Subject: robot arm on tracks for setting tunnel frames

We line tunnels with prefabricated steel frames. Today each one hangs from a hoist with people working beneath it. We need a self-propelled robot arm on tracks that picks up a frame and holds it in place while it is bolted. We would take 12 machines a year.

A frame weighs up to 850 kg. It is gripped by two parallel tubes of 80 to 110 mm, 1,340 mm apart. It comes on a trolley 0.8 m high beside the machine, and goes flat under the roof, up to 5.5 m above the floor, or upright against a wall, up to 3 m out from the axis on which the arm swings, to within 10 mm. It must not fall if power or grip is lost. We will bolt on other tools later, so the arm should end in an ISO 9409-1 face with a 315 mm bolt circle.

The tunnels are wet and dusty, with concrete floors that fall up to 5 % sideways. With the arm folded the machine has to pass a gap 3.3 m wide and 5.0 m high. It cannot turn round in there, so the driver must see ahead both ways. 1.2 km/h is enough. There is no electricity at the face. Our low loader carries 25 t. Emergency stops must reach performance level d of ISO 13849-1.

The builder is a small special-machinery works. Its mill takes pieces up to 2 m long and 1.35 m high, and its lathe 1 m between centres. Twelve machines a year will not pay for press tools or permanent moulds. The works cost should stay under 700,000 euros.

# The design

The 850 kg is only part of what the arm lifts. I allow 460 kg for the gripper, so the flange carries about 1,300 kg. Behind it I estimate 1.0 t of wrist, 1.2 t of forearm and 0.7 t of lower arm. The worst cases are the arm stretched out sideways, which loads the shoulder and tips the machine, and the hand held level, which loads the wrist.

**Standing without outriggers**

Tyres would sink under the swinging load and call for outriggers, which cost time at every frame. Tracks stand as they are. I use four short units under a flat deck, because chains, rollers and drives of 154 mm pitch can be bought, while two tracks as long as the deck would need special frames. The units stand at ±1,245 mm. With the arm stretched out, the moments of my estimated weights add up to about 12 t·m, so the common centre of gravity lies 12 / 22.9 = 0.52 m from the swivel axis, well inside the tracks.

The machine steers by skidding. A quarter of 22 t slips on dry concrete (friction 0.8) at 43 kN, and since part of the slip is sideways I reckon with 40 kN a track. A 12 kNm drive on a 261 mm pitch radius pulls 46 kN. Each unit hangs on two axles of 250 x 150 x 16 tube. If half the machine stands on one sprocket, 640 mm beyond the nearer axle, that axle takes 108 kN x 1,540 / 900 = 185 kN. At a lever of 0.6 m this makes 111 kNm, over 516 cm³, or about 215 MPa in S355.

The deck is welded from sawn tube and laser-cut plate, 7.0 by 2.9 m. Two cabs stand at opposite corners and face opposite ways, which answers the turning problem. A single cab in the middle would look into the arm. The other corners take the generator and the control cabinet, with the oil tank next to the rear cab.

**An arm that carries its own balance**

Hydraulic cylinders would be cheap for the arm, but 10 mm at 3 m is easier to hold with servo motors and stiff reducers. Oil stays where force matters more than place: tracks, clamps and guards.

In a plain serial arm the elbow drive sits on the elbow. Its reducer alone weighs about half a tonne, and the lower arm would have to swing it. So I put both drives on the shoulder axis, one each side. The near one turns the lower arm (1,130 mm). The far one turns a rocker that moves the forearm (1,670 mm) through a parallel rod. The rocker also gives a place for counterweights. Four steel slabs of 330 kg at 1.87 m give 24 kNm. With the hand stretched forward, the forearm side needs about 60 kNm without weights; the slabs and their cast carrier leave about 22.

With the lower arm 70° forward its drive holds 3.5 t x 9.81 x 1.06 m, plus 4 kNm for the arm itself: 40 kNm. Each shoulder drive has three motors on one sun gear, then 5.4 x 3 x 78 = 1,264:1. At 24 Nm each and four fifths efficiency that makes 72 kNm, which is also the cycloidal reducer's rating. One large motor would do the same, but three small ones let all ten arm motors be one type. That serves the price and the spares shelf. Their spring brakes hold the arm when power fails. Should they or the controller fail, buffers on the turret are meant to catch the lower arm. One pair in front would leave its backward lean free, so a second pair stands behind the arm, on either side of the rocker, and meets it about 2° past its 40° lean. That they can stop a falling arm is not shown: at rest it already puts 40 kNm / 0.4 m = 100 kN on the front pair. Force and energy must be reckoned before release, and the buffers enlarged to suit.

Two drives on one axis could fight each other. Each link is therefore splined to its own shaft and runs on the other's shaft in a roller bearing that slides, with 1 mm of float.

The swivel has a bought slewing ring and one motor through 140 x 144/23 = 877:1. That gives 26 Nm x 0.8 x 877 = 18 kNm. On a 5 % cross fall it needs 12 t·m x 9.81 x 0.05 = 6 kNm. The two gears' 0.24 mm of backlash on a 432 mm radius becomes 1.9 mm at 3.35 m.

**A slim wrist, and shafts longer than the lathe**

Motors at the wrist would add 130 kg at the worst place. I set them behind the elbow and run three concentric shafts through the forearm. With the hand level, the load gives 850 x 9.81 x 1.485 m = 12.4 kNm, the gripper about 5.2 and the hand about 1.6: some 19.2 kNm. The bend axis has 23 kNm. With a 220:1 reducer the roll axis would have only 19.5, hardly 2 % more than the load, so it gets 260:1: 37 Nm x 3 x 260 x 0.8 = 23 kNm as well.

The two inner shafts are over 2 m long and the outer one 1.4 m, so none fits the lathe. They are cut from shafting that is sold ground. Spacers and shims replace turned shoulders, and the outer one gets a short turned journal at its rear.

**What the works can make**

Turret, lower arm, rocker, forearm, wrist and hand are hollow or flanged, with bosses everywhere. As weldments they would take many fitted plates and then stress relief. I cast them in ductile iron in sand, which needs only patterns, with 4 mm left on machined faces. Turret and turntable in one piece would stand 1.41 m high, too much for the mill. Split, the turret is 1.27 m, and the two are screwed and dowelled. The spur gears we make are case-hardening steel, hobbed, hardened and ground. Cabs and cabinet are bent sheet and tube.

The gripper is a welded frame with four bought clamps for 80 to 110 mm, two on each tube, the pairs 2 x 670 = 1,340 mm apart. Lock valves keep them shut without pressure. Two guards slide bars 100 mm outward beneath the frame's cross members as a second catch.

**Cables, oil and power**

A 60 kVA diesel generator feeds everything. The arm is held to 32 kW and the two pumps take 18.5 kW each, so the tracks run only while the arm stands. The cable trunk runs under the deck and rises through the slewing ring, where it twists by ±165°. Hoses would not last under that twist, so the gripper's oil crosses in a hollow rotary union.

**Assembly and service**

The deck is welded first, then the track units are shimmed, bolted and dowelled on. Equipment and cabs follow, then cone, drum, ring and turret. The splined shafts are pressed into lower arm and rocker on the bench, and the pair is lowered between the turret's cheeks. The shoulder reducers are bolted on from outside and come off the same way. Wrist motors come off with the forearm's tail in place.

**Check against the brief**

- Payload 850 kg: still open. If the frame's weight centres on the gripped tubes, roll and bend axis have 23 - 19.2 = 3.8 kNm in hand. That carries another 3,800 / (9.81 x 1.485) = 260 kg at the tubes; anything heavier eats into the payload, and the catches asked for below will make the gripper heavier. To be reckoned again with their weight.
- Reach 3 m: met, 3.35 m to the wrist, and an upright frame can lie up to 1.5 m beyond it.
- Height 5.5 m: met under the roof, about 6.5 m with the gripper turned up. A frame held upright gets no higher than about 5.0 m at its middle, and one hanging below the hand only 3.5 m.
- Trolley at 0.8 m: met. With the lower arm 49° forward and the forearm 60° down, the wrist is 2.33 m up and the gripped tubes 1.485 m lower, at 0.85 m. The counterweights then rise to 4.9 m, though.
- Within 10 mm: to be tested.
- Frame must not fall: missed if the grip is lost. When power fails, brakes and lock valves hold it; on roll and bend a brake bears 45 Nm x 780 = 35 kNm for the 19.2. When the gripped tubes stand upright, though, the clamps hold them mainly by friction. Whether that is enough on wet steel, and whether the guards get under the cross members, is to be tested with a real frame. Before release the guards must become catches that lock round both gripped tubes and a cross member and bear all 850 kg without oil pressure, whichever way the frame is turned. Their shape, locks and strength are still to be worked out.
- Tool face: the 315 mm circle is met, with eight M20; the 160 mm pilot is still to be checked against the standard's table.
- Gap 3.3 x 5.0 m: met, 2.94 m over the cabinet's pendant box and the pad clips with doors shut, and about 4.4 m high with the lower arm leaning back.
- Seeing both ways: met straight ahead by the two cabs, whose windscreens stand within 0.3 m of the deck's ends. The generator, 2.1 m high, hides its corner from the rear seat, and the control cabinet, 1.8 m high, hides the floor at its corner from the front seat, so a camera must be added at each.
- Speed: met, 1.6 km/h for the 1.2 asked, from 33 l/min a track at 1.95 l a turn.
- 5 % cross fall: met. The swivel drive has 18 kNm for the 6 it needs, and with the centre of gravity about 2 m up, the slope shifts its load by only 0.1 m, to 0.62 m of the 1.245 m to the tracks.
- Mass under 25 t: about 22 t by estimate; to be weighed.
- Stops to level d: two monitored channels drop contactors, drive torque and track oil; to be validated.
- Wet and dust: bearings and gear housings are sealed, and the cabinet breathes through filters; to be tested.
- Cost: not costed; quotes and hours must be added up against the 700,000 euros before release. One motor type, bought track parts, sand castings and sawn tube serve it.

One more weak spot must go before release. The counterweights swing out past the deck's edge when the arm works sideways, so people must keep clear, and nothing yet stops the arm if they don't. Safety laser scanners along both sides must stop the arm, also to level d, when someone comes into that path. Their places, their fields and how they join the two stop channels are still to be worked out; how well they work in dust and spray is to be tested. The model has neither the catches, the scanners nor the two corner cameras yet: it still has the sliding guards.

design.py (build123d, millimetres) builds the pieces and their assembly, and ends with product, the parts list, where each made piece names the folder of its shop programs. Part 1 of 7:

FILE: design.py
"""Tracked construction robot: four track units, a deck with two cabs, and a six-axis parallel-link arm with a clamp gripper."""
import math
from collections import defaultdict
from contextlib import contextmanager
from functools import cache
from typing import NamedTuple

from build123d import *


# ---- Materials and finishes
S355, S235, DC01, WEAR_STEEL = "structural steel S355", "mild steel S235", "steel DC01", "wear steel 450 HB"
IRON, CAST_STEEL, ALLOY, GEAR_STEEL = "ductile iron", "cast steel", "alloy steel 42CrMo4", "case-hardening steel 16MnCr5"
SHAFTING, BRONZE, SPRING_STEEL, NBR = "hardened shaft steel", "phosphor bronze", "spring steel", "rubber NBR"
ORANGE, YELLOW, BLACK = "#f2571f paint", "#e39a12 paint", "#1b1b1d paint"
SLATE, GREY, STEEL, RUBBER = "#41474f paint", "#8e8e8a paint", "steel", "black rubber"

# ---- Standard sizes
STOCK, CORE_HOLE, FIXING_HOLE = 4, 32, 6.6  # castings: on machined faces; vents a core; takes an M6 screw on the mill
PITCH = {3: 0.5, 4: 0.7, 5: 0.8, 6: 1, 8: 1.25, 10: 1.5, 12: 1.75, 16: 2, 18: 1.5, 20: 2.5, 24: 3, 36: 4}  # ISO 261
CLEARANCE = {3: 3.4, 4: 4.5, 5: 5.5, 6: 6.6, 8: 9, 10: 11, 12: 13.5, 16: 17.5, 20: 22, 24: 26}  # ISO 273
COUNTERBORE = {5: 9.5, 6: 11, 8: 15, 10: 18, 12: 20.5, 16: 26, 20: 33, 24: 50}
CAP_HEAD = {3: (5.5, 2.5), 4: (7, 3), 5: (8.5, 4), 6: (10, 5), 8: (13, 6), 10: (16, 8), 12: (18, 10), 16: (24, 14), 20: (30, 17)}  # ISO 4762: head, key
HEX_HEAD = {8: (13, 5.3), 10: (16, 6.4), 12: (18, 7.5), 16: (24, 10), 20: (30, 12.5), 24: (36, 15)}  # ISO 4017: flats, height
KEY_W, KEY_H, KEY_L, KEY_PROUD, KEY_AT = 10, 8, 22, 3, 13  # DIN 6885
BIG_SHAFT, BIG_KEY_W = 55, 16  # gearbox shafts, DIN 6885
KEY_RISE = {KEY_W: KEY_PROUD, BIG_KEY_W: 4}  # how far each key stands out of its shaft, DIN 6885
LONG_KEY_L, KEYWAY_PLAY, SHRINK_FIT, LARGE_SHRINK_FIT = 56, 0.08, 0.04, 0.07
O_RING_CORD, O_RING_SEAT = 2, (2.7, 1.5)  # the seat's width and depth squeeze it by a quarter
PILOT_PLAY = 0.14  # in milled bores that centre a motor or a reducer
PLUG_D, PLUG_L, DOWEL_D, DOWEL_L, NIPPLE_D = 18, 10, 16, 50, 8  # DIN 906, ISO 2338, DIN 71412
# Outer rings of bearings are set in retaining compound.
# Cap screws are class 12.9 and hexagon bolts 10.9, all set in sealing thread lock. Flanges that close an oil or grease room get anaerobic sealant.

RING_TOP = 2105  # the turret's seat on the slewing ring
SHOULDER_X, SHOULDER_UP = 600, 795
LOWER_LEN, LOWER_LEAN = 1130, -23
CRANK_LEN, FORE_RISE = 1170, 7
FORE_LEN, FORE_OFFSET = 1670, 270
BEND, FLANGE_DROP, FLANGE_TURN = 92.5, 620, 90  # at the middle of the flange's range the gripper lies along the arm

# ---- Deck
DECK_L, DECK_W, DECK_TOP, DECK_T = 7000, 2900, 900, 6
RAIL, RAIL_WALL, BEARER_W, NUT_PLATE_T = 80, 4, 160, 12
DECK_PLATES = {(1, -1): "Cabinet", (1, 1): "Front cab", (-1, -1): "Rear cab", (-1, 1): "Generator"}
RAIL_UNDER = DECK_TOP - DECK_T - RAIL
CROSS_X, BEARER_X = (270, 900, 1550, 2200, 2850, 3460), 520
GIRDER_L, GIRDER_W, GIRDER_H, GIRDER_Y = 5900, 200, 350, 550
AXLE_W, AXLE_H, AXLE_WALL = 250, 150, 16  # 215 MPa with half the machine's weight on one sprocket
AXLE_PAD, AXLE_PAD_T, AXLE_FLANGE_T = (195, 100), 40, 25
# Flanges and pads are welded in jigs and drilled afterwards. Each bolt has 1 mm of play all round, and a shim is peeled until its flange bears.
# The dowel holes are reamed through flange and pad together, once the track unit is aligned and bolted tight
AXLE_SHIM_T = 2
AXLE_FLANGE_Z = (AXLE_PAD_T + AXLE_SHIM_T, AXLE_PAD_T + AXLE_SHIM_T + AXLE_FLANGE_T)
STEP_TUBE, STEP_FRAMES, STEP_LOW, STEP_DEPTH, STEP_HEAD_L, BRACE_RUN = 50, 6, 245, 400, 700, 225
PEDESTAL, PEDESTAL_TOP, PEDESTAL_FOOT, PEDESTAL_FOOT_T, PEDESTAL_TOP_T = 1320, 1310, 1440, 25, 40
PEDESTAL_LOW = DECK_TOP - DECK_T + PEDESTAL_FOOT_T  # the foot is let into the deck and lies on the bearers
TIE_X, TIE_W, TIE_H, TIE_T = (375, 660), 110, 200, 20  # they tie the foot's corners to both walls of each girder
WEB_L, WEB_T, GUSSET_AT = 1000, 25, (-440, 0, 440)
WEB_H = PEDESTAL_TOP - PEDESTAL_TOP_T - PEDESTAL_LOW

# ---- Track unit: x toward the sprocket, from midway between the wheels
TRACK_X, TRACK_Y, TRACK_R, WHEEL_X = 1625, 1245, 390, 1015
LINKS, PIN_R, RAIL_R, SHOE_R, GROUSER_R, SHOE_W, STRAND = 37, 261, 227, 305, 338, 400, (35, 65)
CLIP_W, CLIP_T = 100, 6
SPROCKET_R, SPROCKET_TEETH, SPROCKET_T, HUB_D = 275, 21, 40, 370
LINK_PITCH = 154
WRAPPED_RAIL_R = math.sqrt(PIN_R ** 2 - (LINK_PITCH / 2) ** 2) - (PIN_R - RAIL_R)  # on the sprocket each link is a chord, and its rail dips to this
HUB_FLANGE_R = math.floor(WRAPPED_RAIL_R) - 5
BEAM_X, BEAM_HALF, BEAM_Z, BEAM_T = (-1025, 715), 155, (-110, 140), 10
BEAM_FLOOR, BULKHEAD_X, BULKHEAD_T, HATCH_X, AXLE_AT = (-85, -65), -290, 20, -215, (-525, 375)
ROLLER_AT, ROLLER_R, TOP_ROLLER_AT, TOP_ROLLER_R = (-580, -270, 40, 350, 660), 60, (-255, 470), 38
GUIDE, GUIDE_L, GUIDE_Z = 25, 340, 63
RATING_PLATE, RATING_PLATE_AT = (125, 95, 1), (620, -5)
FORK_Y, FORK_H, YOKE_X, IDLER_AXLE_D, IDLER_HUB, BUSH_D = (104, 144), 100, (-770, -710), 60, 100, 80
IDLER_SEAL, BUSH_FLANGE_T = (IDLER_AXLE_D, 70, 4), 3.6  # bore, outside, width
BUSH_FIT, BUSH_PLAY = 0.1, 0.2  # half of the play goes when the bush is pressed in
SPRING_WIRE, SPRING_D, SPRING_COILS, SPRING_FITTED, SPRING_FREE, RECOIL = 40, 200, 6, 400, 480, 30  # 85 kN fitted, twice the pull of a steering track
RECOIL_NUT, RECOIL_THREAD = (36, 55, 31), (BULKHEAD_X + 15, HATCH_X - 20)  # ISO 4032; it cages the spring, so that the chain bears only its own tension
ADJUSTER_PEGS = ((30, 0), (14, 38))  # diameter and offset; the second keeps the adjuster from turning in the yoke
MOTOR_PLATE_T, TRAVEL_MOTOR_D, TRAVEL_PORT_Z = 30, 240, -400
# The drive plate, a band and a cheek make a closed box round the travel motor, welded to the beam over two bulkheads:
# 62 MPa under the recoil spring's full 117 kN
DRIVE_BOX_X, DRIVE_BOX_HALF, DRIVE_BOX_FLARE, DRIVE_BOX_R, DRIVE_BOX_DEPTH, DRIVE_BOX_T = (-425, 200), 90, 15, 185, 120, 10
TRAVEL_BORE, DRIVE_BOX_FACE = TRAVEL_MOTOR_D + PILOT_PLAY, -BEAM_HALF - MOTOR_PLATE_T
# Skid steering on dry concrete (friction 0.8) takes 40 kN a track; the drive pulls 46 kN, and 50 kN at the relief valve
TRAVEL_DRIVE = "hydraulic travel drive: self-shifting two-speed piston motor, planetary hub, 3.9 and 1.95 l a turn, parking brake, face seals, 12 kNm"
TRACK_PAD = "clip-on rubber track pad 400 for 154 pitch"

# ---- Cab: x toward the windscreen, y toward the door, from under its floor
CAB_AT = {"rear": (-2595, -970, 180), "front": (2750, 970, 0)}  # x, y, heading
CAB_BACK, CAB_FRONT, CAB_BROW, CAB_HALF, CAB_H, CAB_FLOOR_T, CAB_MOUNT_T, SKIN = -715, 735, 590, 430, 1395, 8, 16, 2
HOOP, HOOP_R, ROOF_SEAM, ROOF_POST_H, ROOF_GUARD_X, ROOF_GUARD_T = 50, 150, 250, 75, (-400, 560), 4
DOOR_HINGE_X, DOOR_TUBE, DOOR_LATCH, DOOR_SWING, HINGE_Z, GLASS_T = -85, 25, (568, 600), {"rear": 180, "front": 0}, (250, 1050), 5
HINGE_OFF, HINGE_PIN_L, JAMB_DEPTH, LATCH_DEPTH, CAM_REACH, CAM_T, CAM_WASHER = 12, 28, 52, 53, 66, 4, (6.4, 18, 1.6)
SEAT_X, CAB_CABLE, DISPLAY_AT, ROOF_GLAND = -180, (-620, -100), (-300, 700), (340, 300)
GLASS, HINGE, LATCH = "toughened glass 5 mm, cut to shape", "weld-on lift-off hinge 20 x 100", "quarter-turn latch with lever handle, key cylinder, escutcheon and friction spring"
CAB_LOCK, PULL_SLOT, SASH_X = "cab door lock: lever handle with key cylinder, rose and friction spring", ((200, 380), (618, 648), 12), 240

# ---- Control cabinet
CABINET_X, CABINET_FACE, CABINET_BACK, CABINET_TOP, PLINTH_H, PLINTH_W, PLINTH_T = (1880, 3496), -1400, -800, 1835, 75, 60, 4
DOOR_DEPTH, CABINET_FLOOR_T, FORK_SLOTS = 20, 3, (-585, 0, 585)
VENT, OUTLET_AT, FAN_AT = 292, (-1050, 1620), (-1085, 1190)  # air comes in low on the right and leaves high on the left; 1.5 kW warm it by 9 K
CABINET_MID, CABINET_FRONT, CABINET_LOW = sum(CABINET_X) / 2, CABINET_FACE + DOOR_DEPTH, DECK_TOP + PLINTH_H
PILOT_X, PILOT_PITCH, PILOT_Z = 1997, 121, (1720, 1657)
PILOT_ROWS = (("Pilot lamp", "Stop button", "Off button", "Key switch", "Reset button"), ("Pilot lamp",) * 5)
LATCH_OFF, LATCH_Z, PANEL_AT, PANEL_SIZE, COVER_AT, COVER_SIZE = 70, (1088, 1640), (3100, 1650), (324, 270), (2283, 1418), (300, 336, 70)
PLATE_Y, PLATE_T, STOP_BOARD_AT, STOP_BOARD_SIZE, BOARD_T, SPACER_H = -830, 5, (2110, 1230), (160, 90), 1.6, 10
# Width, height and depth, and the places on the mounting plate
SWITCHGEAR = {"Axis module": ((50, 380, 270), [(2325 + 50 * k, 1520) for k in range(10)]), "Supply module": ((100, 380, 270), [(2850, 1520)]),
              "Contactor": ((55, 115, 130), [(3020, 1630), (3020, 1380)]), "Branch fuses": ((110, 70, 90), [(3020, 1185)]),
              "Pump starter": ((55, 140, 130), [(3170, 1280), (3250, 1280)]), "Safety relay": ((45, 76, 111), [(1945, 1200)]),
              "Main breaker": ((260, 160, 130), [(3270, 1600)]), "Power supply": ((110, 125, 220), [(2220, 1620)]), "Controller": ((150, 260, 200), [(2060, 1590)])}
TRUNK_WINDOW, MAINS_WINDOW, SIGNAL_WINDOW = ((2440, 2660), (-1180, -880)), ((3100, 3400), (-1060, -870)), ((1990, 2130), (-1060, -900))
CABINET_WINDOWS = {"Trunk": TRUNK_WINDOW, "Mains": MAINS_WINDOW, "Signal": SIGNAL_WINDOW}
RESISTOR_GLAND, DOOR_SEAL_W, DOOR_SEAL_INSET = (-1150, 1290), 15, (18, 8)
CAM_HALF, CAM_RAMP = 12, (20, 20)  # the ramp's length and angle: it gathers a door 7 mm off, and the seal stands 4 proud
LATCH_LEVER, CORNER_GUARD = 62, (60, 40, 20)
HINGE_POST, FRAME_W = 15, (36, 28)
EARTH_STUDS, EARTH_COLLAR, LUG_T, DOOR_EARTH_Z = {"main": (3400, 1380), "drives": (2850, 1130), "chassis": (3110, 1130)}, 6, 2, 1600

# ---- Generator, oil tank, pumps and braking resistor
GENERATOR_X, GENERATOR_Y, GENERATOR_TOP, GENERATOR_SEAM, GENERATOR_SOCKET = (-3450, -1750), (330, 1400), 2100, 1960, (-1750, 520, 1300)
TANK_X, TANK_Y, TANK_Z, TANK_T, TANK_FOOT = (-1800, -625), (-1400, -935), (975, 1600), 5, 70
MANHOLE, MANHOLE_R, MANHOLE_RING_T, GAUGE_X, GAUGE_Z, FILLER, RETURN_FILTER = (-1225, 1295), 235, 25, -700, (1190, 1530), (-1690, -1250), (-1400, -1170)
GASKET_T, GASKET_GAP, MANHOLE_COVER_T = 2, 1.6, 15  # free and squeezed
SUCTION_PORTS = [(-1250, 1030), (-1450, 1030)]
SKID_X, SKID_HALF, SKID_TOP, SKID_T, SKID_RAIL_W = (1000, 1750), 1050, 1055, 15, 80
PUMP_X, PUMP_H, PUMP_END, PUMP_FLANGE, PUMP_PORT_Y = 1400, 180, 1000, 380, 205
STAND_X, STAND_HALF, STAND_TOP, STAND_T = (1010, 1700), 300, 1545, 10
VALVE_X, VALVE_HALF, HOSE_WINDOW = (1070, 1630), 170, ((1110, 1470), (-140, 140))
COOLER_X, COOLER_HALF, COOLER_H, COOLER_FAN_D = (1990, 2090), 230, 450, 400  # sheds 12 kW
RESISTOR_X, RESISTOR_Y, RESISTOR_Z = (990, 1580), (-1300, -1130), (1000, 1135)

# ---- Servo motor, the same on all ten drives: IEC 60072 flange FF215. The gearing passes on four fifths of its torque
MOTOR_SQUARE, MOTOR_L, MOTOR_CAP_L, MOTOR_PILOT, MOTOR_CIRCLE, MOTOR_SHAFT, MOTOR_SHAFT_L = 192, 360, 65, 180, 215, 35, 79
BRAKE_AT, MOTOR_KEY_AT, MOTOR_SOCKET, MOTOR_BORE = -270, 49, (112, 0, -235), MOTOR_PILOT + PILOT_PLAY
SERVO = "AC servo motor 400 V 8.2 kW: 48 Nm at stall, 37 Nm at 2000 rpm, 26 Nm at 3000 rpm, with 24 V spring brake of 45 Nm and absolute encoder"

# ---- Base and swivel
FOOT_H, CONE_H, CONE_R, DRUM_R, DRUM_FLANGE_R, DRUM_RIBS, RING_H = 75, 330, (735, 570), 588, 695, 16, 100
DRUM_H = RING_TOP - RING_H - PEDESTAL_TOP - CONE_H
CONE_FLATS, LEDGE_Z = (652, 572), (DRUM_H - 188, DRUM_H - 156)  # the four flats lean in like the cone
STOP_ANGLE, STOP_R, STOP_PIN_D, STOP_PIN_L, STOP_SLEEVE, STOP_LUG_W = -180 / DRUM_RIBS, 650, 50, 230, (49.8, 66, 60), 160  # the lug meets the pin at 170 degrees each way
SERVICE_HOLE_D, SERVICE_HOLE_R, SERVICE_ANGLES = 50, 392, (130, 170)  # over the ring's screws and nipples
RING_GEAR, SWIVEL_GEAR, SWIVEL_RATIO = (6, 144, 0.12), (6, 23, 0.12), 140  # module, teeth, backlash
SWIVEL_ANGLE, SWIVEL_PAD, SWIVEL_GEARBOX_H, SWIVEL_PILOT = 213, 44, 205, 160
NECK_R, TABLE_Z, TURRET_SEAT, BELLY_Z, TURRET_FOOT = 580, (15, 38, 55), 44, 50, 120  # the turntable's underside, top and rear rim
SWIVEL_PINION_Z = (-92, -20)
SLEWING_RING = "four-point slewing ring 876 x 580, outer teeth m6 z144, sealed"
SWIVEL_GEARBOX = "planetary gearbox 140:1, 3.4 kNm, 6.8 kNm at the peak, with pinion shaft m6 z23"
# The gripper's oil crosses the swivel in a rotary union under the turntable; only the cables twist, in its bore
UNION_BORE, UNION_SHAFT_D, UNION_D, UNION_L, UNION_FLANGE, UNION_LUG = 90, 170, 230, 200, (290, 25), (30, 155)  # flange: across, thick; lug: wide, reach
UNION_PORTS, UNION_OUTLETS, TORQUE_ARM_T, DRUM_SEAT_T = (-95, -150), ((60, -28), (60, 28)), 12, 55
ROTARY_UNION = "hollow hydraulic rotary union, two passages, 350 bar, 90 bore"

# ---- Shoulder; distances from the arm's middle plane
CHEEK, CHEEK_WALL, CHEEK_FRONT, CHEEK_BACK, CHEEK_STEP, RIM_T = (430, 680), (600, 625), 1160, 40, 930, 25
BARREL_R, BARREL_FACE, REDUCER_FACE, BEAM_PAD = 510, 700, 420, SHOULDER_UP + 518
HOUSING_R, HOUSING_H, HOUSING_FLANGE, HOUSING_WALL, HUB_CAP_D, HUB_CAP_BORE = 450, 250, 50, 20, 250, 160
SUN_GEAR, SHOULDER_GEAR, SUN_AT, SUN_T = (5, 108, 0.2), (5, 20, 0.2), 871, 40  # 15 m/s at most; the lowest pinion dips in the oil
MOTOR_R, MOTOR_ANGLES = SUN_GEAR[0] * (SUN_GEAR[1] + SHOULDER_GEAR[1]) / 2, (60, 180, 300)
SPLINE, SPLINE_L, SPLINE_BORE, ARM_SPLINE_AT, ROCKER_SPLINE_AT = (6, 34, 0.2), 85, 194, 200, 35
SPLINE_FIT, SPLINE_LEAD = 0.025, 6  # the teeth are this much thicker than their gaps, and taper over this length at the ends that meet first
# The shafts are oiled and pressed in cold on the bench, with about 300 kN and the rocker's hub packed against the arm's, until their shoulders seat.
# Screws in the flanges' own threads jack them out again. Each reducer is bolted to its shaft from outside, and comes off without it
SHAFT_FLANGE_D, SHAFT_FLANGE_T = 400, 50
REDUCER_COVER_T, REDUCER_SPIGOT = 25, (272, 4)  # the input cover, and its spigot's radius and height
LIFT_BEAM_Y, LIFT_BEAM_T, LIFT_BEAM_TOP, LIFT_BEAM_TAIL, EYES_AT = 580, 80, 1410, -560, (-180, 240)
INTERMEDIATE = "planetary reducer 3:1, 1.2 kNm, 2.4 kNm at the peak"
SHOULDER_REDUCER = "cycloidal reducer 78:1, 72 kNm at 2.4 rpm, through-bolt carrier, with main bearings and FKM seals"

# ---- Lower arm, rocker, rod and weights
ARM_HALF, ARM_GAP, ARM_R, ARM_WINDOW, ARM_WINDOW_D = 330, 265, (260, 235), (85, 500), 190
ELBOW_SHAFT, ELBOW_SLEEVE, ELBOW_SHIM, ELBOW_CAP_D, ELBOW_CAP_T = 150, 190, (150.2, 189.8, 1), 440, 20
ELBOW_SHAFT_HALF = ARM_HALF - 20
ROCKER_HALF, ROCKER_PAD_T, FORK = 165, 38, (50, 110)
ROCKER_END, ROD_T, ROD_EYE_R, ROD_BOW, PIN_SEAT, PIN_CAP_D = -1380, 90, 105, 45, 95, 200
WEIGHT_X, WEIGHT_Z, WEIGHT_HALF, WEIGHT_SEAT, WEIGHT_T = (-2135, -1515), (-175, 265), 370, 225, 200
# Bearings, seals and shims: bore, outside, width
ARM_BEARING, ROCKER_BEARING, ELBOW_BEARING, ROD_BEARING = (260, 360, 75), (140, 250, 68), (150, 225, 48), (80, 125, 60)
ARM_SEAL, COVER_SEAL, ELBOW_SEAL = (250, 280, 15), (290, 330, 18), (ELBOW_SLEEVE, ELBOW_BEARING[1], 16)
SLIDE_FIT, BEARING_FLOAT = 0.04, 1  # each link's bearing slides (g6) and floats on the other link's shaft, so that the two reducers do not fight
ARM_SEAL_AT, ELBOW_SEAT, BEARING_COVER_T = 228, 227, 25

# ---- Forearm: x from the elbow
FORE_BACK, FORE_FRONT, FORE_HALF, FORE_WALL, FLAT_END, BELL_R = -455, 1060, 255, 20, 680, 355
FORE_ROWS = [(-470, 280, 285, 4.5), (-250, 286, 288, 3.6), (50, 294, 292, 2.5), (400, 293, 292, 2.1), (790, 290, 290, 2)]  # x, half width, half height, fullness
WRIST_PINION, WRIST_GEAR, WRIST_GEAR_T = (4, 20, 0.2), (4, 60, 0.2), 16  # no wrist gear runs faster than 10 m/s, in semi-fluid grease
GEAR_PLANES, CHAMBER_FLOOR, CHAMBER_D = {"flange": -452, "bend": -432, "roll": -414}, -390, (264, 184)  # round the gears, and round each pinion
WRIST_MOTOR_ANGLES, WRIST_PLATE_T = {"roll": 270, "bend": 131, "flange": 49}, 20
TAIL_ROOT_Y, TAIL_ROOT_TOP, TAIL_PAD_T = (204, FORE_HALF - 3), 485, 45  # the tail's walls rise beside the upper motors
TAIL_SCREW_ROWS = {100: (185, 130), 150: (75,)}  # length, and heights over the forearm's axis: these screws stand in the walls, and gain 7 kN at the drive's peak
# The three shafts are cut from precision shafting, which is sold ground to h6
ROLL_TUBE, BEND_TUBE, DRIVE_PIN_AT = (80, 64), (60, 40), 10  # outside and bore; from the shaft's end
JOURNAL_D, JOURNAL_L, JOURNAL_SOCKET = 90, 120, 50  # the roll shaft's turned rear end; its shrink fit alone bears 850 Nm, three times the peak
# Each needle bearing is pressed to a shoulder in a ground seat, just beyond the gear's grip. In front two of them carry the overhung bevel
NEEDLE_SEATS, NEEDLE_FIT, NEEDLE_W, REAR_SEAT_L, FRONT_SEAT_L = {"roll": 68, "bend": 42}, 0.03, 20, 38, 122
NEEDLE_SPACER, SEAT_STOCK = (37, NEEDLE_SEATS["bend"] - 0.2, 40), 0.5
PULLER_D, PULLER_R = 10, {"spur": 80, "bevel": 56}  # threads by which the gears are drawn off
# Bearings and the seal: bore, outside, width
ROLL_BEARING, BEND_BEARING, CROSS_BEARING, HAND_BEARING = (90, 140, 24), (60, 110, 22), (35, 62, 14), (100, 150, 24)
OUTER_NEEDLES, INNER_NEEDLES = [(shaft + SLIDE_FIT, seat + NEEDLE_FIT, NEEDLE_W) for shaft, seat in zip((BEND_TUBE[0], MOTOR_SHAFT), NEEDLE_SEATS.values())]
THRUST_NEEDLES, THRUST_WASHER, ROLL_SEAL = (35.1, 52, 3.95), (60.2, 90, 1.95), (90, 120, 12)
ROLL_SPACER, EAR_SPACER = (JOURNAL_D, 110, 8), (MOTOR_SHAFT, 50, 8)  # each sets a gear off from its bearing

# ---- Wrist: from the point where its axes meet
ROLL_FACE, WRIST_FLANGE_R, WRIST_FLANGE_T, WRIST_DRUM_R, WRIST_FAR = -455, 270, 42, 165, 215
BEND_FACE, SIDE_PLATE_T, SIDE_PLATE_R, SIDE_PLATE_ARC = 420, 50, 215, (170, 330)  # the lower edge: its centre's drop, radius
BEND_BEVEL, FLANGE_BEVEL = (70, 90, 110, 45), (35, 50, 66, 28)  # toe, heel and back from the apex, hub radius
EAR_GEAR, EAR_DROP, EAR_R, EAR_Y, EAR_FLOOR, EAR_GEAR_Y, EAR_COVER_T = (4, 70, 0.2), 280, 178, (235, 295), 265, 268, 8
CARTRIDGE_D, CARTRIDGE_END, CARTRIDGE_NOSE = 110, 260, 69
BEND_SHIM, BEVEL_SHIM = (60.2, 75, 1), (35.2, 45, CARTRIDGE_NOSE - FLANGE_BEVEL[2])  # peeled to set the bevels' mesh
# A quill on the roll reducer's carrier holds the bend shaft's front bearing right behind its bevel
QUILL_D, QUILL_BORE, QUILL_FLANGE_D, QUILL_FLANGE_T, QUILL_RECESS = 130, 100, 176, 15, 6
QUILL_L = -ROLL_FACE - BEND_BEVEL[2] - BEND_SHIM[2]
BEND_SPACER = (60.4, 70, QUILL_RECESS + QUILL_L - BEND_BEARING[2])  # between the two bearings' inner rings
HAND_R, HAND_TOP, TOOL_FLANGE_D, TOOL_FLANGE_T = 255, -185, 400, 45
TOOL_PILOT, SPIGOT_D = 160, 80  # ISO 9409-1; the spigot's stub in the gripper plate
ROLL_REDUCER = "hollow cycloidal reducer 260:1, 25 kNm at 6 rpm, with main bearings and FKM seals"
BEND_REDUCER = "cycloidal reducer 260:1, 23 kNm at 5 rpm, with main bearings and FKM seals"
FLANGE_REDUCER = "cycloidal reducer 100:1, 5 kNm, with main bearings and FKM seals"
BEND_BEVELS, FLANGE_BEVELS = "spiral bevel gearbox set 1:1, 180 mm, lapped pair", "spiral bevel gearbox set 1:1, 100 mm, lapped pair"
ANGLE_GEARBOX = "right-angle bevel gearbox 1:1 with hollow input"

# ---- Gripper: from the tool flange
GRIP_PLATE, GRIP_PLATE_T, GRIP_OFFSET, GRIP_HALF_W, GRIP_HALF_L, GRIP_T = 540, 25, 130, 120, 800, 10
GRIP_EAVE, GRIP_FLOOR, GRIP_KEEL, HOSE_HOLE_Y = -480, -770, -890, 300
# The clamps press the two long members of a part up against their anvils; the guard rods slide under its cross members
CLAMP_Y, CLAMP_Z, CLAMP_SIZE, JAW_PIVOT, JAW_L = 670, -750, (110, 260, 330), (85, 40), 205
ANVIL_H, JAW_KNEE, WORK_D = 70, (45, -120), 90
CLAMP_SWITCH_Z, CLAMP_SWITCH_T = 250, 6
GUARD_Z, GUARD_RODS, GUARD_ROD_D, GUARD_CYLINDER_Y, GUARD_GAP, GUARD_STROKE = -845, (-440, 380), 35, 150, 15, 100
CLAMP = "three-point centring clamp with its hydraulic cylinder, 80 to 110 mm, with lock valve and position switch"
GUARD_CYLINDER = "hydraulic block cylinder 40/25 x 100 with lock valve and end switches"

# ---- Cable clamps and ways
TRUNK_D, DRESS_D, BRANCH_D, CLAMP_WALL, CLAMP_PLATE_T = 52, 34, 26, 8, 14
CLAMP_BORES = {"Trunk": TRUNK_D, "Dress": DRESS_D, "Branch": BRANCH_D}
CHEEK_HOLE, TRUNK_AT, MAINS_AT, CAB_LEAD_AT = (250, 267), (2200, 1550, 900, 270), (-900, -270, 270, 900, 1550, 2200, 2850), (1550, 900, 270, -270, -900, -1550)
PEDESTAL_WINDOW, LEAD_WINDOW, GROMMET_D, GROMMET_T, GROMMET_LIP = ((-200, 200),) * 2, ((-45, 45),) * 2, 50, 3, 8
OIL_CLAMP_X, HOSES_AT = 330, {1: (2000,), -1: (700, -200, -1100, -2000)}
# Split plates close the cabinet's floor round the cables: each cable's place and diameter
ENTRIES = {"Trunk": {"drives": ((2550, -1060), TRUNK_D)},
           "Mains": {"earth entry": ((3135, -950), 7), "pump entry 1": ((3180, -950), 18), "pump entry 2": ((3250, -950), 18), "generator entry": ((3355, -955), 33)},
           "Signal": {"rear entry": ((2020, -980), 13), "valve entry": ((2060, -980), 14), "front entry": ((2100, -980), 13)}}
ENTRY_T, ENTRY_WINDOW, ENTRY_SCREWS, ENTRY_PLATE = 20, 45, 58, 70  # the last three: beyond the outer cables' centres

# ---- Stop board: each plug's place and nets
BOARD_PLUGS = {"J1": ((-60, 30), ("+24V", "GND", "OK1", "OK2", "ENABLE")), "J2": ((-33, 30), ("A0", "A1", "B0", "B1", "OPEN", "RESET")),
               "J3": ((-30, -30), ("A1", "A2", "B1", "B2")), "J4": ((32, -30), ("A2", "A3", "B2", "B3")),
               "J5": ((4, 30), ("KM1", "GND", "LOOP", "MIRROR")), "J6": ((28, 30), ("KM2", "GND", "MIRROR", "OPEN")),
               "J7": ((52, 30), ("OK1", "GND", "OK2", "GND")), "J8": ((0, -30), ("DUMP", "GND")),
               "J9": ((-66, -28), ("A0", "A4", "B0", "B4", "LOOP", "RESET")), "J10": ((-70, 2), ("FUSED", "GND", "KM1", "KM2", "OK1", "OK2", "DUMP"))}


# ======== Modelling aids
UP, DOWN, AHEAD, BACK, FAR, NEAR = (0, 0, 1), (0, 0, -1), (1, 0, 0), (-1, 0, 0), (0, 1, 0), (0, -1, 0)
ADD, CUT, KEEP = Mode.ADD, Mode.SUBTRACT, Mode.INTERSECT
HERE, HALF_TURN = Location(), Rot(0, 0, 180)
SIDES = (-1, 1)


def aim(point, z, x=None):
    """A place at a point, with its z axis along z."""
    return Location(Plane(origin=point, x_dir=x or (AHEAD if abs(Vector(z).X) < 1e-6 else FAR), z_dir=z))


def spot(frame, *point):
    return tuple((frame * Pos(*point)).position)


def heading(frame, way):
    return tuple((frame * Pos(*way)).position - frame.position)


def polar(r, angle, centre=(0, 0)):
    return centre[0] + r * math.cos(math.radians(angle)), centre[1] + r * math.sin(math.radians(angle))


def ring_of(r, count, start=0.0):
    return [polar(r, start + 360 * k / count) for k in range(count)]


def corners(x, y):
    return [(sx * x, sy * y) for sx in SIDES for sy in SIDES]


def both(half):
    return -half, half


def outline(points):
    """A sketch through corners (x, y), or (x, y, radius) where they are rounded."""
    if sum(a[0] * b[1] - b[0] * a[1] for a, b in zip(points, [*points[1:], points[0]])) < 0:
        points = points[::-1]
    with BuildSketch() as sketch:
        Polygon(*[point[:2] for point in points], align=None)
        for x, y, radius in (point for point in points if len(point) == 3):
            fillet(sketch.vertices().sort_by_distance((x, y, 0))[0], radius)
    return sketch.sketch


def pane(xs, ys, radius=0):
    with BuildSketch() as sketch:
        with Locations((sum(xs) / 2, sum(ys) / 2)):
            Rectangle(abs(xs[1] - xs[0]), abs(ys[1] - ys[0]))
        if radius:
            fillet(sketch.vertices(), radius)
    return sketch.sketch


def discs(d, *centres):
    with BuildSketch() as sketch:
        with Locations(*(centres or [(0, 0)])):
            Circle(d / 2)
    return sketch.sketch


def polygon_of(flats, sides):
    return outline(ring_of(flats / 2 / math.cos(math.pi / sides), sides, 0 if sides == 6 else 180 / sides))


def link_outline(r0, r1, length):
    """Two eyes, one above the other, and their tangents."""
    angle = math.degrees(math.asin((r0 - r1) / length))
    a, b = polar(r0, angle), polar(r1, angle, (0, length))
    with BuildSketch() as sketch:
        with BuildLine():
            Line(a, b)
            ThreePointArc(b, (0, length + r1), (-b[0], b[1]))
            Line((-b[0], b[1]), (-a[0], a[1]))
            ThreePointArc((-a[0], a[1]), (0, -r0), a)
        make_face()
    return sketch.sketch


def beside(line, gap):
    """The open line that runs a gap to the left of a line of corners."""
    points = [Vector(*point[:2]) for point in line]
    lefts = [Vector(UP).cross(b - a).normalized() for a, b in zip(points, points[1:])]
    return [tuple(point + (m + n) * (gap / (1 + m.dot(n))))[:2] for point, m, n in zip(points, [lefts[0], *lefts], [*lefts, lefts[-1]])]


def folded(line, t, radius):
    """The section of a bent sheet that lies to the left of a line; radius: inside, unless a corner has its own."""
    one, other = [point[:2] for point in line], beside(line, t)
    for k, (a, b, c) in enumerate(zip(line, line[1:], line[2:]), 1):
        left = (b[0] - a[0]) * (c[1] - b[1]) > (b[1] - a[1]) * (c[0] - b[0])
        inside = b[2] if len(b) == 3 else radius
        one[k], other[k] = (*one[k], inside + t * left), (*other[k], inside + t * (not left))
    return outline(one + other[::-1])


def box_section(w, h, wall):
    return pane(both(w / 2), both(h / 2), 2 * wall) - pane(both(w / 2 - wall), both(h / 2 - wall), wall)


def upright(sketch, z0, z1, mode=ADD, at=HERE):
    """Extrudes a sketch in (x, y) from z0 to z1."""
    extrude(at * Pos(0, 0, min(z0, z1)) * sketch, abs(z1 - z0), dir=heading(at, UP), mode=mode)


def across(sketch, y0, y1, mode=ADD):
    """Extrudes a sketch in (x, z) from y0 to y1."""
    upright(sketch, -y0, -y1, mode, Location(Plane.XZ))


def along(sketch, x0, x1, mode=ADD):
    """Extrudes a sketch in (y, z) from x0 to x1."""
    upright(sketch, x0, x1, mode, Location(Plane.YZ))


def block(xs, ys, zs, radius=0, mode=ADD):
    upright(pane(xs, ys, radius), *zs, mode)


def turned(profile, at=HERE, mode=ADD):
    """Revolves corners (r, z) about the z axis of a place."""
    revolve(at * Location(Plane.XZ) * outline(profile), Axis(at.position, heading(at, UP)), mode=mode)


def bent(line, radius, section, plane=Plane.XZ):
    """Sweeps a tube's section along a line of corners in a plane."""
    path = Wire.make_polygon([(*point, 0) for point in line], close=False)
    for point in line[1:-1]:
        path = path.fillet_2d(radius, [path.vertices().sort_by_distance((*point, 0))[0]])
    start = Plane(origin=line[0], x_dir=UP, z_dir=Vector(*line[1]) - Vector(*line[0]))
    sweep(Location(plane) * Location(start) * section, Location(plane) * path)


def flank(module, teeth, backlash, r0, r1, count):
    """Radius and half the tooth's angle, up an involute flank of 20 degrees."""
    pitch_r, pressure = module * teeth / 2, math.radians(20)
    base_r = pitch_r * math.cos(pressure)
    at_base = (math.pi * module / 2 - backlash) / (2 * pitch_r) + math.tan(pressure) - pressure
    first, last = (math.sqrt(max(r / base_r, 1) ** 2 - 1) for r in (r0, r1))
    rolls = [first + (last - first) * (k / (count - 1)) ** 0.75 for k in range(count)]
    return [(base_r * math.hypot(1, roll), math.degrees(at_base - roll + math.atan(roll))) for roll in rolls]


def root_fillet(module, teeth, backlash, angles):
    """Radius and half the tooth's angle, where the hob's tip radius touches at these angles."""
    pitch_r, tip, depth, rows = module * teeth / 2, 0.2 * module, 1.05 * module, []
    centre = module * (math.pi / 4 + 1.25 * math.tan(math.radians(20))) + tip * math.tan(math.radians(35)) - backlash / 2
    for angle in map(math.radians, angles):
        x, y = depth * math.tan(angle) + tip * math.sin(angle), pitch_r - depth - tip * math.cos(angle)
        rows.append((math.hypot(x, y), math.degrees((centre + depth * math.tan(angle)) / pitch_r - math.atan(x / y))))
    return rows


def gear_outline(module, teeth, backlash):
    """A spur gear with its first tooth on +x."""
    root_r, tip_r, step = module * (teeth / 2 - 1.25), module * (teeth / 2 + 1), 360 / teeth
    *rows, (form_r, _) = root_fillet(module, teeth, backlash, (0, 45, 70) if teeth > 38 else (0, 25, 48, 62, 70))
    rows, edges = rows + flank(module, teeth, backlash, form_r, tip_r, len(rows) + 1), []
    for k in range(teeth):
        for side in SIDES:
            points = [polar(r, k * step + side * half) for r, half in rows]
            edges += [Edge.make_three_point_arc(*points[i:i + 3]) for i in range(0, len(points) - 1, 2)]
        edges.append(Edge.make_three_point_arc(*[polar(tip_r, k * step + side * rows[-1][1]) for side in (-1, 0, 1)]))
        edges.append(Edge.make_three_point_arc(*[polar(root_r, k * step + angle) for angle in (rows[0][1], step / 2, step - rows[0][1])]))
    return Sketch([Face(Wire.combine(edges)[0])])


def keyed(d, width=KEY_W, play=0.0):
    """A shaft with its key on +x, or with play the bore for it."""
    return discs(d) + pane((0, round(d) / 2 + KEY_RISE[round(width)] + play), both(width / 2))


def key_outline(length=KEY_L):
    with BuildSketch() as sketch:
        SlotOverall(length, KEY_W, rotation=90)
    return sketch.sketch


class Bolts(NamedTuple):
    """A set of like screws. Each seat lies under a head, z toward the head; grip: what they pass through; sink: their counterbore."""
    d: int
    length: int
    grip: float
    seats: list
    sink: float = 0
    head: str = "Screw"

    def at(self, *frames):
        return self._replace(seats=[frame * seat for frame in frames for seat in self.seats])

    def within(self, frame):
        return self.at(frame.inverse())


def seats(frame, points):
    return [frame * Pos(*point) for point in points]


def bores(profile, places):
    """Cuts a hole of steps (d, z0, z1) at each place."""
    points = [(0, profile[0][1]), *[(d / 2, z) for d, *span in profile for z in span], (0, profile[-1][2])]
    tool = Solid.revolve(Face(Wire.make_polygon([(r, 0, z) for r, z in points])), 360, Axis.Z)
    add([place * tool for place in places], mode=CUT, clean=False)


def clear_holes(*sets):
    for b in sets:
        mouth = [(COUNTERBORE[b.d], b.sink, 0)] if b.sink else []
        bores([*mouth, (CLEARANCE[b.d], 0, -b.grip)], b.seats)


def tapped_holes(*sets, through=0):
    """Blind, with the tap drill three pitches deeper than the thread, or through a wall of that thickness."""
    for b in sets:
        pitch = PITCH[b.d]
        end = -b.length - 2 * pitch
        bores([(b.d, -b.grip, -b.grip - through)] if through else [(b.d, -b.grip, end), (round(b.d - pitch, 1), end, end - 3 * pitch)], b.seats)


def plug_holes(places, wall):
    bores([(PLUG_D, 6, -wall)], places)


def dowel_holes(places):
    """Each place is the middle of a dowel."""
    bores([(DOWEL_D, *both(DOWEL_L / 2 + 2))], places)


def grease_ways(places, depth):
    """Tapped for a nipple, and drilled on to the grease room."""
    bores([(NIPPLE_D, 3, -12), (round(NIPPLE_D - PITCH[NIPPLE_D], 1), -12, -depth)], places)


def o_ring_seat(pilot):
    return pilot + 2 * O_RING_SEAT[0]


def o_ring_seats(pilot, places):
    """A step in the mouth of each pilot bore, z into the bore."""
    bores([(o_ring_seat(pilot), 0, O_RING_SEAT[1])], places)


def threads(*sets):
    """The tapped holes of a bought unit."""
    return [{"male": False, "d": b.d, "pitch": PITCH[b.d], "from": spot(seat, 0, 0, -b.grip), "to": spot(seat, 0, 0, -b.length - 2 * PITCH[b.d])}
            for b in sets for seat in b.seats]


def thread(male, d, pitch, z0, z1):
    return [{"male": male, "d": d, "pitch": pitch, "from": [0, 0, z0], "to": [0, 0, z1]}]


def deck_bolts(grip, points):
    """They go through the deck into nut plates."""
    return Bolts(12, 5 * math.ceil((grip + DECK_T + NUT_PLATE_T) / 5), grip, seats(Pos(0, 0, grip), points), head="Bolt")


def grown(sketch, by):
    return Sketch([Face(sketch.wire().offset_2d(by))])


class Cycloid(NamedTuple):
    """A cycloidal reducer: radii, and depths behind its output face."""
    carrier_r: float
    nose_r: float
    flange_r: float
    body_r: float
    nose: float
    flange: float
    back: float
    length: float
    input_r: float
    ratio: int


def meshing(angle, teeth, pinion_teeth):
    """How far a pinion is turned that stands at an angle from a gear's first tooth."""
    return angle + 180 + (180 + angle * teeth) / pinion_teeth


def spline_hole():
    """The corners of the splined bore for a shoulder shaft."""
    module, teeth, thinning = SPLINE
    rows = flank(module, teeth, thinning + SPLINE_FIT, SPLINE_BORE / 2 - 0.5, module * (teeth / 2 + 1.1), 7)
    return [polar(r, 360 * k / teeth + side * half) for k in range(teeth) for side in SIDES for r, half in rows[::-side]]


# ======== Places and bolt patterns
# ---- The links' frames
TURRET = Pos(0, 0, RING_TOP)
SHOULDER = Pos(SHOULDER_X, 0, SHOULDER_UP)  # on the turret
LOWER = TURRET * SHOULDER * Rot(0, LOWER_LEAN, 0)
ROCKER = TURRET * SHOULDER * Rot(0, -FORE_RISE, 0)
ROD = Pos(*spot(ROCKER, -CRANK_LEN, 0, 0)) * Rot(0, LOWER_LEAN, 0)
FORE = Pos(*spot(LOWER, 0, 0, LOWER_LEN)) * Rot(0, -FORE_RISE, 0)
WRIST = FORE * Pos(FORE_LEN, 0, FORE_OFFSET)
HAND = WRIST * Rot(0, BEND - 90, 0)
TOOL = HAND * Pos(0, 0, -FLANGE_DROP)

# ---- Track units
TRACKS = {f"{end} {hand}": (Pos(sx * TRACK_X, sy * TRACK_Y, TRACK_R) * Rot(0, 0, 90 - 90 * sx), sx * sy)
          for end, sx in (("front", 1), ("rear", -1)) for hand, sy in (("right", -1), ("left", 1))}  # frame, and its outer side
ROLLERS = [Pos(x, 0, ROLLER_R - RAIL_R) for x in ROLLER_AT]
TOP_ROLLERS = [Pos(x, 0, BEAM_Z[1]) for x in TOP_ROLLER_AT]
HATCHES = [aim((HATCH_X, side * BEAM_HALF, 10), (0, side, 0)) for side in SIDES]
IDLER_NIPPLE = aim((68, 0, 34), AHEAD)
ROLLER_BOLTS = Bolts(16, 120, 102, seats(aim((0, 0, -20), DOWN), [(0, -120), (0, 120)]), head="Bolt")
TOP_ROLLER_BOLTS = Bolts(10, 25, 15, seats(Pos(0, 0, 15), [(-70, -95), (70, 95)]), head="Bolt")
HATCH_BOLTS = Bolts(8, 12, 4, seats(Pos(0, 0, 4), [(-70, 0), (70, 0)]))
AXLE_BOLTS = Bolts(24, 60, AXLE_FLANGE_T + AXLE_SHIM_T, seats(Pos(0, 0, AXLE_FLANGE_Z[1]), [(x, y) for x in both(162) for y in (-65, 0, 65)]), head="Bolt")
AXLE_DOWELS = seats(Pos(0, 0, AXLE_FLANGE_Z[0]), [(side * 172, side * 32.5) for side in SIDES])  # beside the axle, where a drill reaches them
SPROCKET_BOLTS = Bolts(12, 60, SPROCKET_T, seats(Pos(0, 0, SPROCKET_T / 2), ring_of(HUB_FLANGE_R - 11, SPROCKET_TEETH, 180 / SPROCKET_TEETH)))
TRAVEL_BOLTS = Bolts(16, 60, MOTOR_PLATE_T, seats(aim((0, 0, -BEAM_HALF - MOTOR_PLATE_T), DOWN), ring_of(150, 12, 15)))


def link_place(k):
    """Link k of a chain: on the line between the wheel centres, z outward."""
    run, wrap = 2 * WHEEL_X, math.pi * PIN_R
    half, s = divmod((k * 2 * (run + wrap) / LINKS + 24) % (2 * (run + wrap)), run + wrap)
    return Rot(0, 180 * half, 0) * Pos(min(s, run) - WHEEL_X, 0, 0) * Rot(0, math.degrees(max(s - run, 0) / PIN_R), 0)

# ---- Cabs
DECK = Pos(0, 0, DECK_TOP)
CABS = {name: DECK * Pos(x, y, CAB_MOUNT_T) * Rot(0, 0, turn) for name, (x, y, turn) in CAB_AT.items()}
CAB_LINE = [(CAB_BACK, CAB_FLOOR_T), (CAB_BACK, CAB_H), (CAB_BROW, CAB_H), (CAB_FRONT, CAB_FLOOR_T)]
SCREEN = aim((CAB_FRONT, 0, CAB_FLOOR_T), (CAB_H - CAB_FLOOR_T, 0, CAB_FRONT - CAB_BROW))  # y up the front, z outward
DOOR_LINE = [(DOOR_HINGE_X + 2, 30, 30), (632, 30, 30), (632, 620, 900), (556, 1322, 130), (DOOR_HINGE_X + 2, 1322, 30)]
UPPER_LIGHT = [(-10, 675, 25), (280, 675, 40), (480, 780, 40), (450, 1250, 40), (-10, 1250, 25)]
LOWER_LIGHT = [(40, 345, 15), (270, 130, 30), (400, 115, 30), (450, 520, 15)]
LINER_LIGHT = [(10, 590, 25), (10, 340, 40), (265, 120, 35), (408, 105, 35), (465, 590, 25)]
SIDE_LIGHT = [(-450, 620, 40), (580, 620, 40), (515, 1260, 90), (-450, 1260, 60)]
QUARTER_LIGHT = [(-620, 650, 40), (-190, 650, 40), (-190, 1260, 40), (-620, 1260, 90)]
WINDSCREEN, BACK_LIGHT = (both(350), (470, 1180), 30), (both(350), (650, 1190), 30)
ROOF_POSTS = [(x, y) for x in (-330, 380) for y in both(CAB_HALF - 35)]
GUARD_TOP = CAB_H + SKIN + ROOF_POST_H + ROOF_GUARD_T
BEACON = Pos(ROOF_GUARD_X[1] - 50, CAB_HALF - 90, GUARD_TOP)
MIRROR_LINE = [(1000, SKIN + 3), (1000, 110), (1150, 110), (1115, 370), (930, 352)]
CAB_BOLTS = deck_bolts(CAB_FLOOR_T + CAB_MOUNT_T, corners(640, 330)).at(Pos(0, 0, -CAB_MOUNT_T))
SEAT_BOLTS = Bolts(8, 16, 8, seats(Pos(SEAT_X, 0, CAB_FLOOR_T + 8), corners(190, 190)))
ROOF_BOLTS = Bolts(10, 20, ROOF_GUARD_T, seats(Pos(0, 0, GUARD_TOP), ROOF_POSTS))
DISPLAY_BOLTS = Bolts(6, 12, SKIN, seats(aim((0, -CAB_HALF - SKIN, 0), NEAR), [(520, 560), (580, 560)]))
PANEL_THREAD = thread(True, 22, 1.5, 0, -35)
CAM_BOLT = Bolts(6, 12, CAM_WASHER[2] + 0.5, [aim((0, 0, -LATCH_DEPTH - CAM_T - CAM_WASHER[2]), DOWN)])

# ---- Control cabinet
CABINET_DOOR, MOUNTING = aim((0, CABINET_FACE, 0), NEAR), aim((0, PLATE_Y, 0), NEAR)
PILOTS = [(name, (PILOT_X + k * PILOT_PITCH, z)) for row, z in zip(PILOT_ROWS, PILOT_Z) for k, name in enumerate(row)]
STOP_BOARD, CABINET_FLOOR = MOUNTING * Pos(*STOP_BOARD_AT, SPACER_H), Pos(0, 0, CABINET_LOW + CABINET_FLOOR_T)
PLINTH_RAILS = [DECK * Pos(CABINET_MID, CABINET_FRONT, 0), DECK * Pos(CABINET_MID, CABINET_BACK, 0) * HALF_TURN]
PLINTH_BOLTS = deck_bolts(PLINTH_H + CABINET_FLOOR_T, [(x, 38) for x in both(700)])
BOARD_BOLTS = Bolts(3, 16, BOARD_T + SPACER_H, seats(Pos(0, 0, BOARD_T), corners(STOP_BOARD_SIZE[0] / 2 - 5, STOP_BOARD_SIZE[1] / 2 - 5)))


def ear_bolts(name):
    return Bolts(5, 8, 3, seats(Pos(0, 0, 3), [(0, y) for y in both(SWITCHGEAR[name][0][1] / 2 + 11)]))


def entry_area(name, margin):
    return [(min(span) - margin, max(span) + margin) for span in zip(*[at for at, _ in ENTRIES[name].values()])]


def entry_bolts(name):
    xs, ys = entry_area(name, ENTRY_SCREWS)
    return Bolts(5, 25, ENTRY_T, seats(Pos(0, 0, ENTRY_T), [(x, y) for x in xs for y in ys]))

# ---- Generator, oil tank, pumps and braking resistor
MANHOLE_AT = aim((MANHOLE[0], TANK_Y[0], MANHOLE[1]), NEAR)
PUMPS = [Pos(PUMP_X, 0, SKID_TOP) * turn for turn in (HERE, HALF_TURN)]
SKID_RAILS = [DECK * Pos(SKID_X[0], 0, 0), DECK * Pos(SKID_X[1], 0, 0) * HALF_TURN]
TANK_ENDS = [DECK * Pos(TANK_X[0], sum(TANK_Y) / 2, 0), DECK * Pos(TANK_X[1], sum(TANK_Y) / 2, 0) * HALF_TURN]
GENERATOR_BOLTS = deck_bolts(10, [(x, GENERATOR_Y[0] - 30) for x in (-3300, -1900)] + [(GENERATOR_X[1] + 30, y) for y in (800, 1300)])
TANK_BOLTS = deck_bolts(TANK_T, [(45, y) for y in both(170)])
SKID_BOLTS = deck_bolts(6, [(32, y) for y in (-950, -350, 350, 950)])
RESISTOR_BOLTS = deck_bolts(4, [(x, RESISTOR_Y[1] + 25) for x in (RESISTOR_X[0] + 120, RESISTOR_X[1] - 120)])
COOLER_BOLTS = deck_bolts(6, [(x, y) for x in (COOLER_X[0] - 20, COOLER_X[1] + 20) for y in both(COOLER_HALF + 30)])
MANHOLE_BOLTS = Bolts(8, 25, TANK_T + GASKET_GAP + 6, seats(Pos(0, 0, GASKET_GAP + 6), ring_of(MANHOLE_R - 22, 12, 15)), MANHOLE_COVER_T - 6)
PUMP_BOLTS = Bolts(12, 35, 20, seats(Pos(0, -660, 20), corners(139.5, 120.5)), head="Bolt")  # IEC 60072, frame 180 M
VALVE_BOLTS = Bolts(10, 25, 15, seats(Pos(sum(VALVE_X) / 2, 0, STAND_TOP + 15), corners(265, 155)))

DECK_HOLES = [spot(DECK * at, 0, 0, 0)[:2] for bolts in (CAB_BOLTS.at(*CABS.values()), PLINTH_BOLTS.at(*PLINTH_RAILS), GENERATOR_BOLTS, TANK_BOLTS.at(*TANK_ENDS),
                                                         SKID_BOLTS.at(*SKID_RAILS), COOLER_BOLTS, RESISTOR_BOLTS) for at in bolts.seats]
CAB_DROPS = {name: spot(cab, *CAB_CABLE, 0)[:2] for name, cab in CABS.items()}
GENERATOR_DROP, PUMP_DROPS = (-1420, 250), [(1830, y) for y in both(740)]
DECK_WINDOWS = [("Hose", HOSE_WINDOW), *CABINET_WINDOWS.items(),
                *[("Lead", [(at + low, at + high) for at, (low, high) in zip(drop, LEAD_WINDOW)]) for drop in (*CAB_DROPS.values(), GENERATOR_DROP, *PUMP_DROPS)]]

# ---- Base, swivel and shoulder
CONE, DRUM = Pos(0, 0, PEDESTAL_TOP), Pos(0, 0, PEDESTAL_TOP + CONE_H)
SWIVEL_DRIVE = Pos(*polar(RING_GEAR[0] * (RING_GEAR[1] + SWIVEL_GEAR[1]) / 2, SWIVEL_ANGLE), SWIVEL_PAD) * Rot(0, 0, SWIVEL_ANGLE - 180)  # on the turret
STOP_PIN, PINION_NIPPLE = Pos(*polar(STOP_R, STOP_ANGLE), LEDGE_Z[1]), SWIVEL_DRIVE * aim((-100, 0, -100), BACK)  # on the drum; on the turret
SERVICE_HOLES = [polar(SERVICE_HOLE_R, angle) for angle in SERVICE_ANGLES]
TORQUE_ARM = Pos(0, 0, DRUM_H - DRUM_SEAT_T)  # on the drum, under the ring's seat
DRUM_DOWELS, RING_DOWELS = seats(HERE, ring_of(485, 2)), seats(Pos(0, 0, -RING_H), ring_of(395, 2, 10))
TABLE_DOWELS, TURRET_DOWELS = seats(HERE, ring_of(322, 2)), seats(Pos(0, 0, TURRET_SEAT), ring_of(322, 2, 80))
SIDE = {side: aim((0, 0, 0), (0, side, 0)) for side in SIDES}  # z outward from the middle plane
GEAR_SIDE = {side: SHOULDER * Rot(0, 150, 0) * SIDE[side] for side in SIDES}  # x toward the cables' way out
SHOULDER_CYCLOID = Cycloid(260, 325, 375, 325, 20, 210, 260, 285, 45, 78)
REDUCER_SEAT, REDUCER_BACK = REDUCER_FACE + SHOULDER_CYCLOID.flange, REDUCER_FACE + SHOULDER_CYCLOID.length
REDUCER = Pos(0, 0, REDUCER_FACE) * Rot(180, 0, 0)
SHOULDER_MOTORS = [Rot(0, 0, angle) * aim((MOTOR_R, 0, HOUSING_H), DOWN, BACK) for angle in MOTOR_ANGLES]  # on the gear housing
HOUSING_DOWELS, HUB_CAP_SEAT = ring_of(482, 2, 97.5), aim((0, 0, HOUSING_H), DOWN)
HOUSING_PLUGS = [Pos(*polar(400, angle), HOUSING_H - 6) for angle in both(33)]  # the lower sets the oil level, the upper fills and vents
HOUSING_DRAINS = [Rot(0, 0, angle) * aim((HOUSING_R + 3, 0, 110), AHEAD) for angle in both(60)]  # on either side of the turret one lies lowest
ARM_NIPPLE = aim((-223, ARM_HALF - ARM_BEARING[2] - 6, 0), BACK)
ROD_NIPPLES, ELBOW_NIPPLE = [aim((0, 0, -ROD_EYE_R), DOWN), Pos(0, 0, LOWER_LEN + ROD_EYE_R)], aim((0, 0, -175), DOWN)
WEIGHT = Pos(sum(WEIGHT_X) / 2, 0, sum(WEIGHT_Z) / 2)  # on the rocker
BUFFERS = [Pos(1040, y, 560) for y in both(ARM_HALF - 35)]
REAR_BUFFERS = [SHOULDER * Rot(0, -40, 0) * aim((-363, y, 330), AHEAD) for y in both(ARM_HALF - 35)]  # they end 10 mm behind the arm at its full backward lean

MOTOR_BOLTS = Bolts(12, 40, 22, seats(aim((0, 0, -22), DOWN), ring_of(MOTOR_CIRCLE / 2, 4, 45)))
FOOT_BOLTS = Bolts(24, 110, FOOT_H - 2, seats(Pos(0, 0, FOOT_H - 2), [*corners(605, 605), *corners(615, 500), *corners(500, 615)]), 3, "Bolt")
DRUM_BOLTS = Bolts(20, 70, 40, seats(aim((0, 0, -40), DOWN), ring_of(485, 16, 11.25)), 3)
RING_BOLTS = Bolts(20, 90, 58, seats(Pos(0, 0, 58 - RING_H), ring_of(395, 18)), 22)
TURRET_BOLTS = Bolts(20, 150, TURRET_FOOT, seats(Pos(0, 0, TURRET_FOOT), ring_of(322, 18, 10)))
CHEEK_BOLTS = Bolts(20, 100, TURRET_FOOT - TURRET_SEAT, seats(Pos(0, 0, TURRET_FOOT), [(x, y) for x in (115, 165, 215) for y in both(465)]))
GEARBOX_BOLTS = Bolts(12, 45, 20, seats(Pos(0, 0, 20), [at for start in (-13, 0, 13) for at in ring_of(110, 4, start)]))
STOP_PIN_BOLT = Bolts(20, 60, LEDGE_Z[1] - LEDGE_Z[0], [aim((0, 0, LEDGE_Z[0] - LEDGE_Z[1]), DOWN)], head="Bolt")
UNION_BOLTS = Bolts(10, 50, TABLE_Z[1] - 3, seats(Pos(0, 0, TABLE_Z[1] - 3), ring_of(128, 4, 45)), 4)
TORQUE_ARM_BOLTS = Bolts(12, 35, TORQUE_ARM_T, seats(aim((0, 0, -TORQUE_ARM_T), DOWN), [(x, -392) for x in both(35)]))
RING_NIPPLES = Bolts(NIPPLE_D, 8, 0, seats(Pos(0, 0, -20), ring_of(SERVICE_HOLE_R, 2, SERVICE_ANGLES[0])))
SHAFT_BOLTS = Bolts(20, 200, 165, seats(aim((0, 0, -165), DOWN), ring_of(172, 28)), SHOULDER_CYCLOID.back - 165)  # through the carrier
REDUCER_COVER_BOLTS = Bolts(12, 45, REDUCER_COVER_T, seats(aim((0, 0, -SHOULDER_CYCLOID.length), DOWN), ring_of(298, 12)))
REDUCER_BOLTS = Bolts(20, 90, 50, seats(aim((0, 0, -SHOULDER_CYCLOID.back), DOWN), ring_of(352, 16, 11.25)))
INTERMEDIATE_BOLTS = Bolts(12, 35, 20, seats(Pos(0, 0, 20), ring_of(120, 6)))
HOUSING_BOLTS = Bolts(16, 60, 32, seats(Pos(0, 0, 32), ring_of(482, 48, 3.75)), HOUSING_FLANGE - 31)
HUB_CAP_BOLTS = Bolts(8, 40, 26, seats(Pos(0, 0, 26), ring_of(102, 3, 60)), 9)
LIFT_BOLTS = Bolts(20, 130, LIFT_BEAM_TOP - BEAM_PAD, seats(Pos(SHOULDER_X, 0, LIFT_BEAM_TOP), [(x, 0) for x in (-190, -135, -80, -25)]), head="Bolt")
ARM_COVER_BOLTS = Bolts(8, 20, 6, seats(Pos(0, 0, 6), ring_of(ARM_WINDOW_D / 2 + 20, 4, 45)))
BEARING_COVER_BOLTS = Bolts(8, 40, BEARING_COVER_T, seats(Pos(0, 0, BEARING_COVER_T), ring_of(202, 8)))
ELBOW_CAP_BOLTS = Bolts(10, 25, 9, seats(Pos(0, 0, 9), ring_of(ELBOW_CAP_D / 2 - 22, 12, 15)), ELBOW_CAP_T - 9)
PIN_BOLT = Bolts(20, 60, 18, [aim((0, 0, -FORK[1] + 2), DOWN)], 22)
WEIGHT_BOLTS = Bolts(24, 80, ROCKER_PAD_T, seats(aim((ROCKER_END + ROCKER_PAD_T, 0, 10), AHEAD), [(y, z) for y in both(192) for z in (-110, 0, 110)]), head="Bolt")
TRIM_BOLTS = Bolts(20, 200, 165, seats(Pos(0, 0, 165), [(x, z) for x in (-268, 0) for z in both(180)]), WEIGHT_T - 165)
END_WEIGHT_BOLTS = TRIM_BOLTS._replace(seats=seats(Pos(0, 0, 165), [(-220, 0), (-40, -100), (-40, 100)]))

# ---- Forearm and wrist
FORE_AXIS = aim((0, 0, FORE_OFFSET), AHEAD)  # z along the forearm, y up
TO_WRIST = aim((0, 0, 0), AHEAD)
ROLL_CYCLOID = Cycloid(268, 300, BELL_R, 280, 15, 115, 155, 215, 60, 260)
BEND_CYCLOID = Cycloid(212, 235, 300, 245, 8, 20, 70, 160, 32, 260)
FLANGE_CYCLOID = Cycloid(165, 190, HAND_R, 200, 5, 15, 55, 210, 32, 100)
ROLL_OUT, BEND_OUT, FLANGE_OUT = TO_WRIST * Pos(0, 0, ROLL_FACE), SIDE[-1] * Pos(0, 0, BEND_FACE), aim((0, 0, TOOL_FLANGE_T - FLANGE_DROP), DOWN)
MOTOR_PLATE = FORE_AXIS * Pos(0, 0, FORE_BACK - WRIST_PLATE_T)
WRIST_MOTORS = {name: Pos(*polar(WRIST_GEAR[0] * (WRIST_GEAR[1] + WRIST_PINION[1]) / 2, angle)) * Rot(0, 0, 90 if name == "bend" else 0 if name == "flange" else 270) for name, angle in WRIST_MOTOR_ANGLES.items()}
CHAMBER_PLUG, WRIST_PLUGS = aim((0, -20, 0), DOWN), [aim((0, 110, side * (WRIST_DRUM_R - 5)), (0, 0, side)) for side in SIDES]  # for grease
EAR_PLUGS = [aim((x, EAR_Y[1] + EAR_COVER_T, -EAR_DROP / 2), FAR) for x in both(120)]  # grease goes in at one and out at the other
FOREARM_PLUG, SIDE_PLATE_PLUG = aim((500, -FORE_HALF, FORE_OFFSET), NEAR), Pos(0, 0, SIDE_PLATE_T)
FOREARM_VENT = Pos(-310, -170, 562)
BELL_PAD = aim((800, 8 - BELL_R, FORE_OFFSET), NEAR)  # takes a cable clamp where the dress is led along the near side
MOTOR_PLATE_DOWELS = seats(MOTOR_PLATE * Pos(0, 0, WRIST_PLATE_T / 2), [(y, -80) for y in both(215)])  # through the plate, into forearm and tail
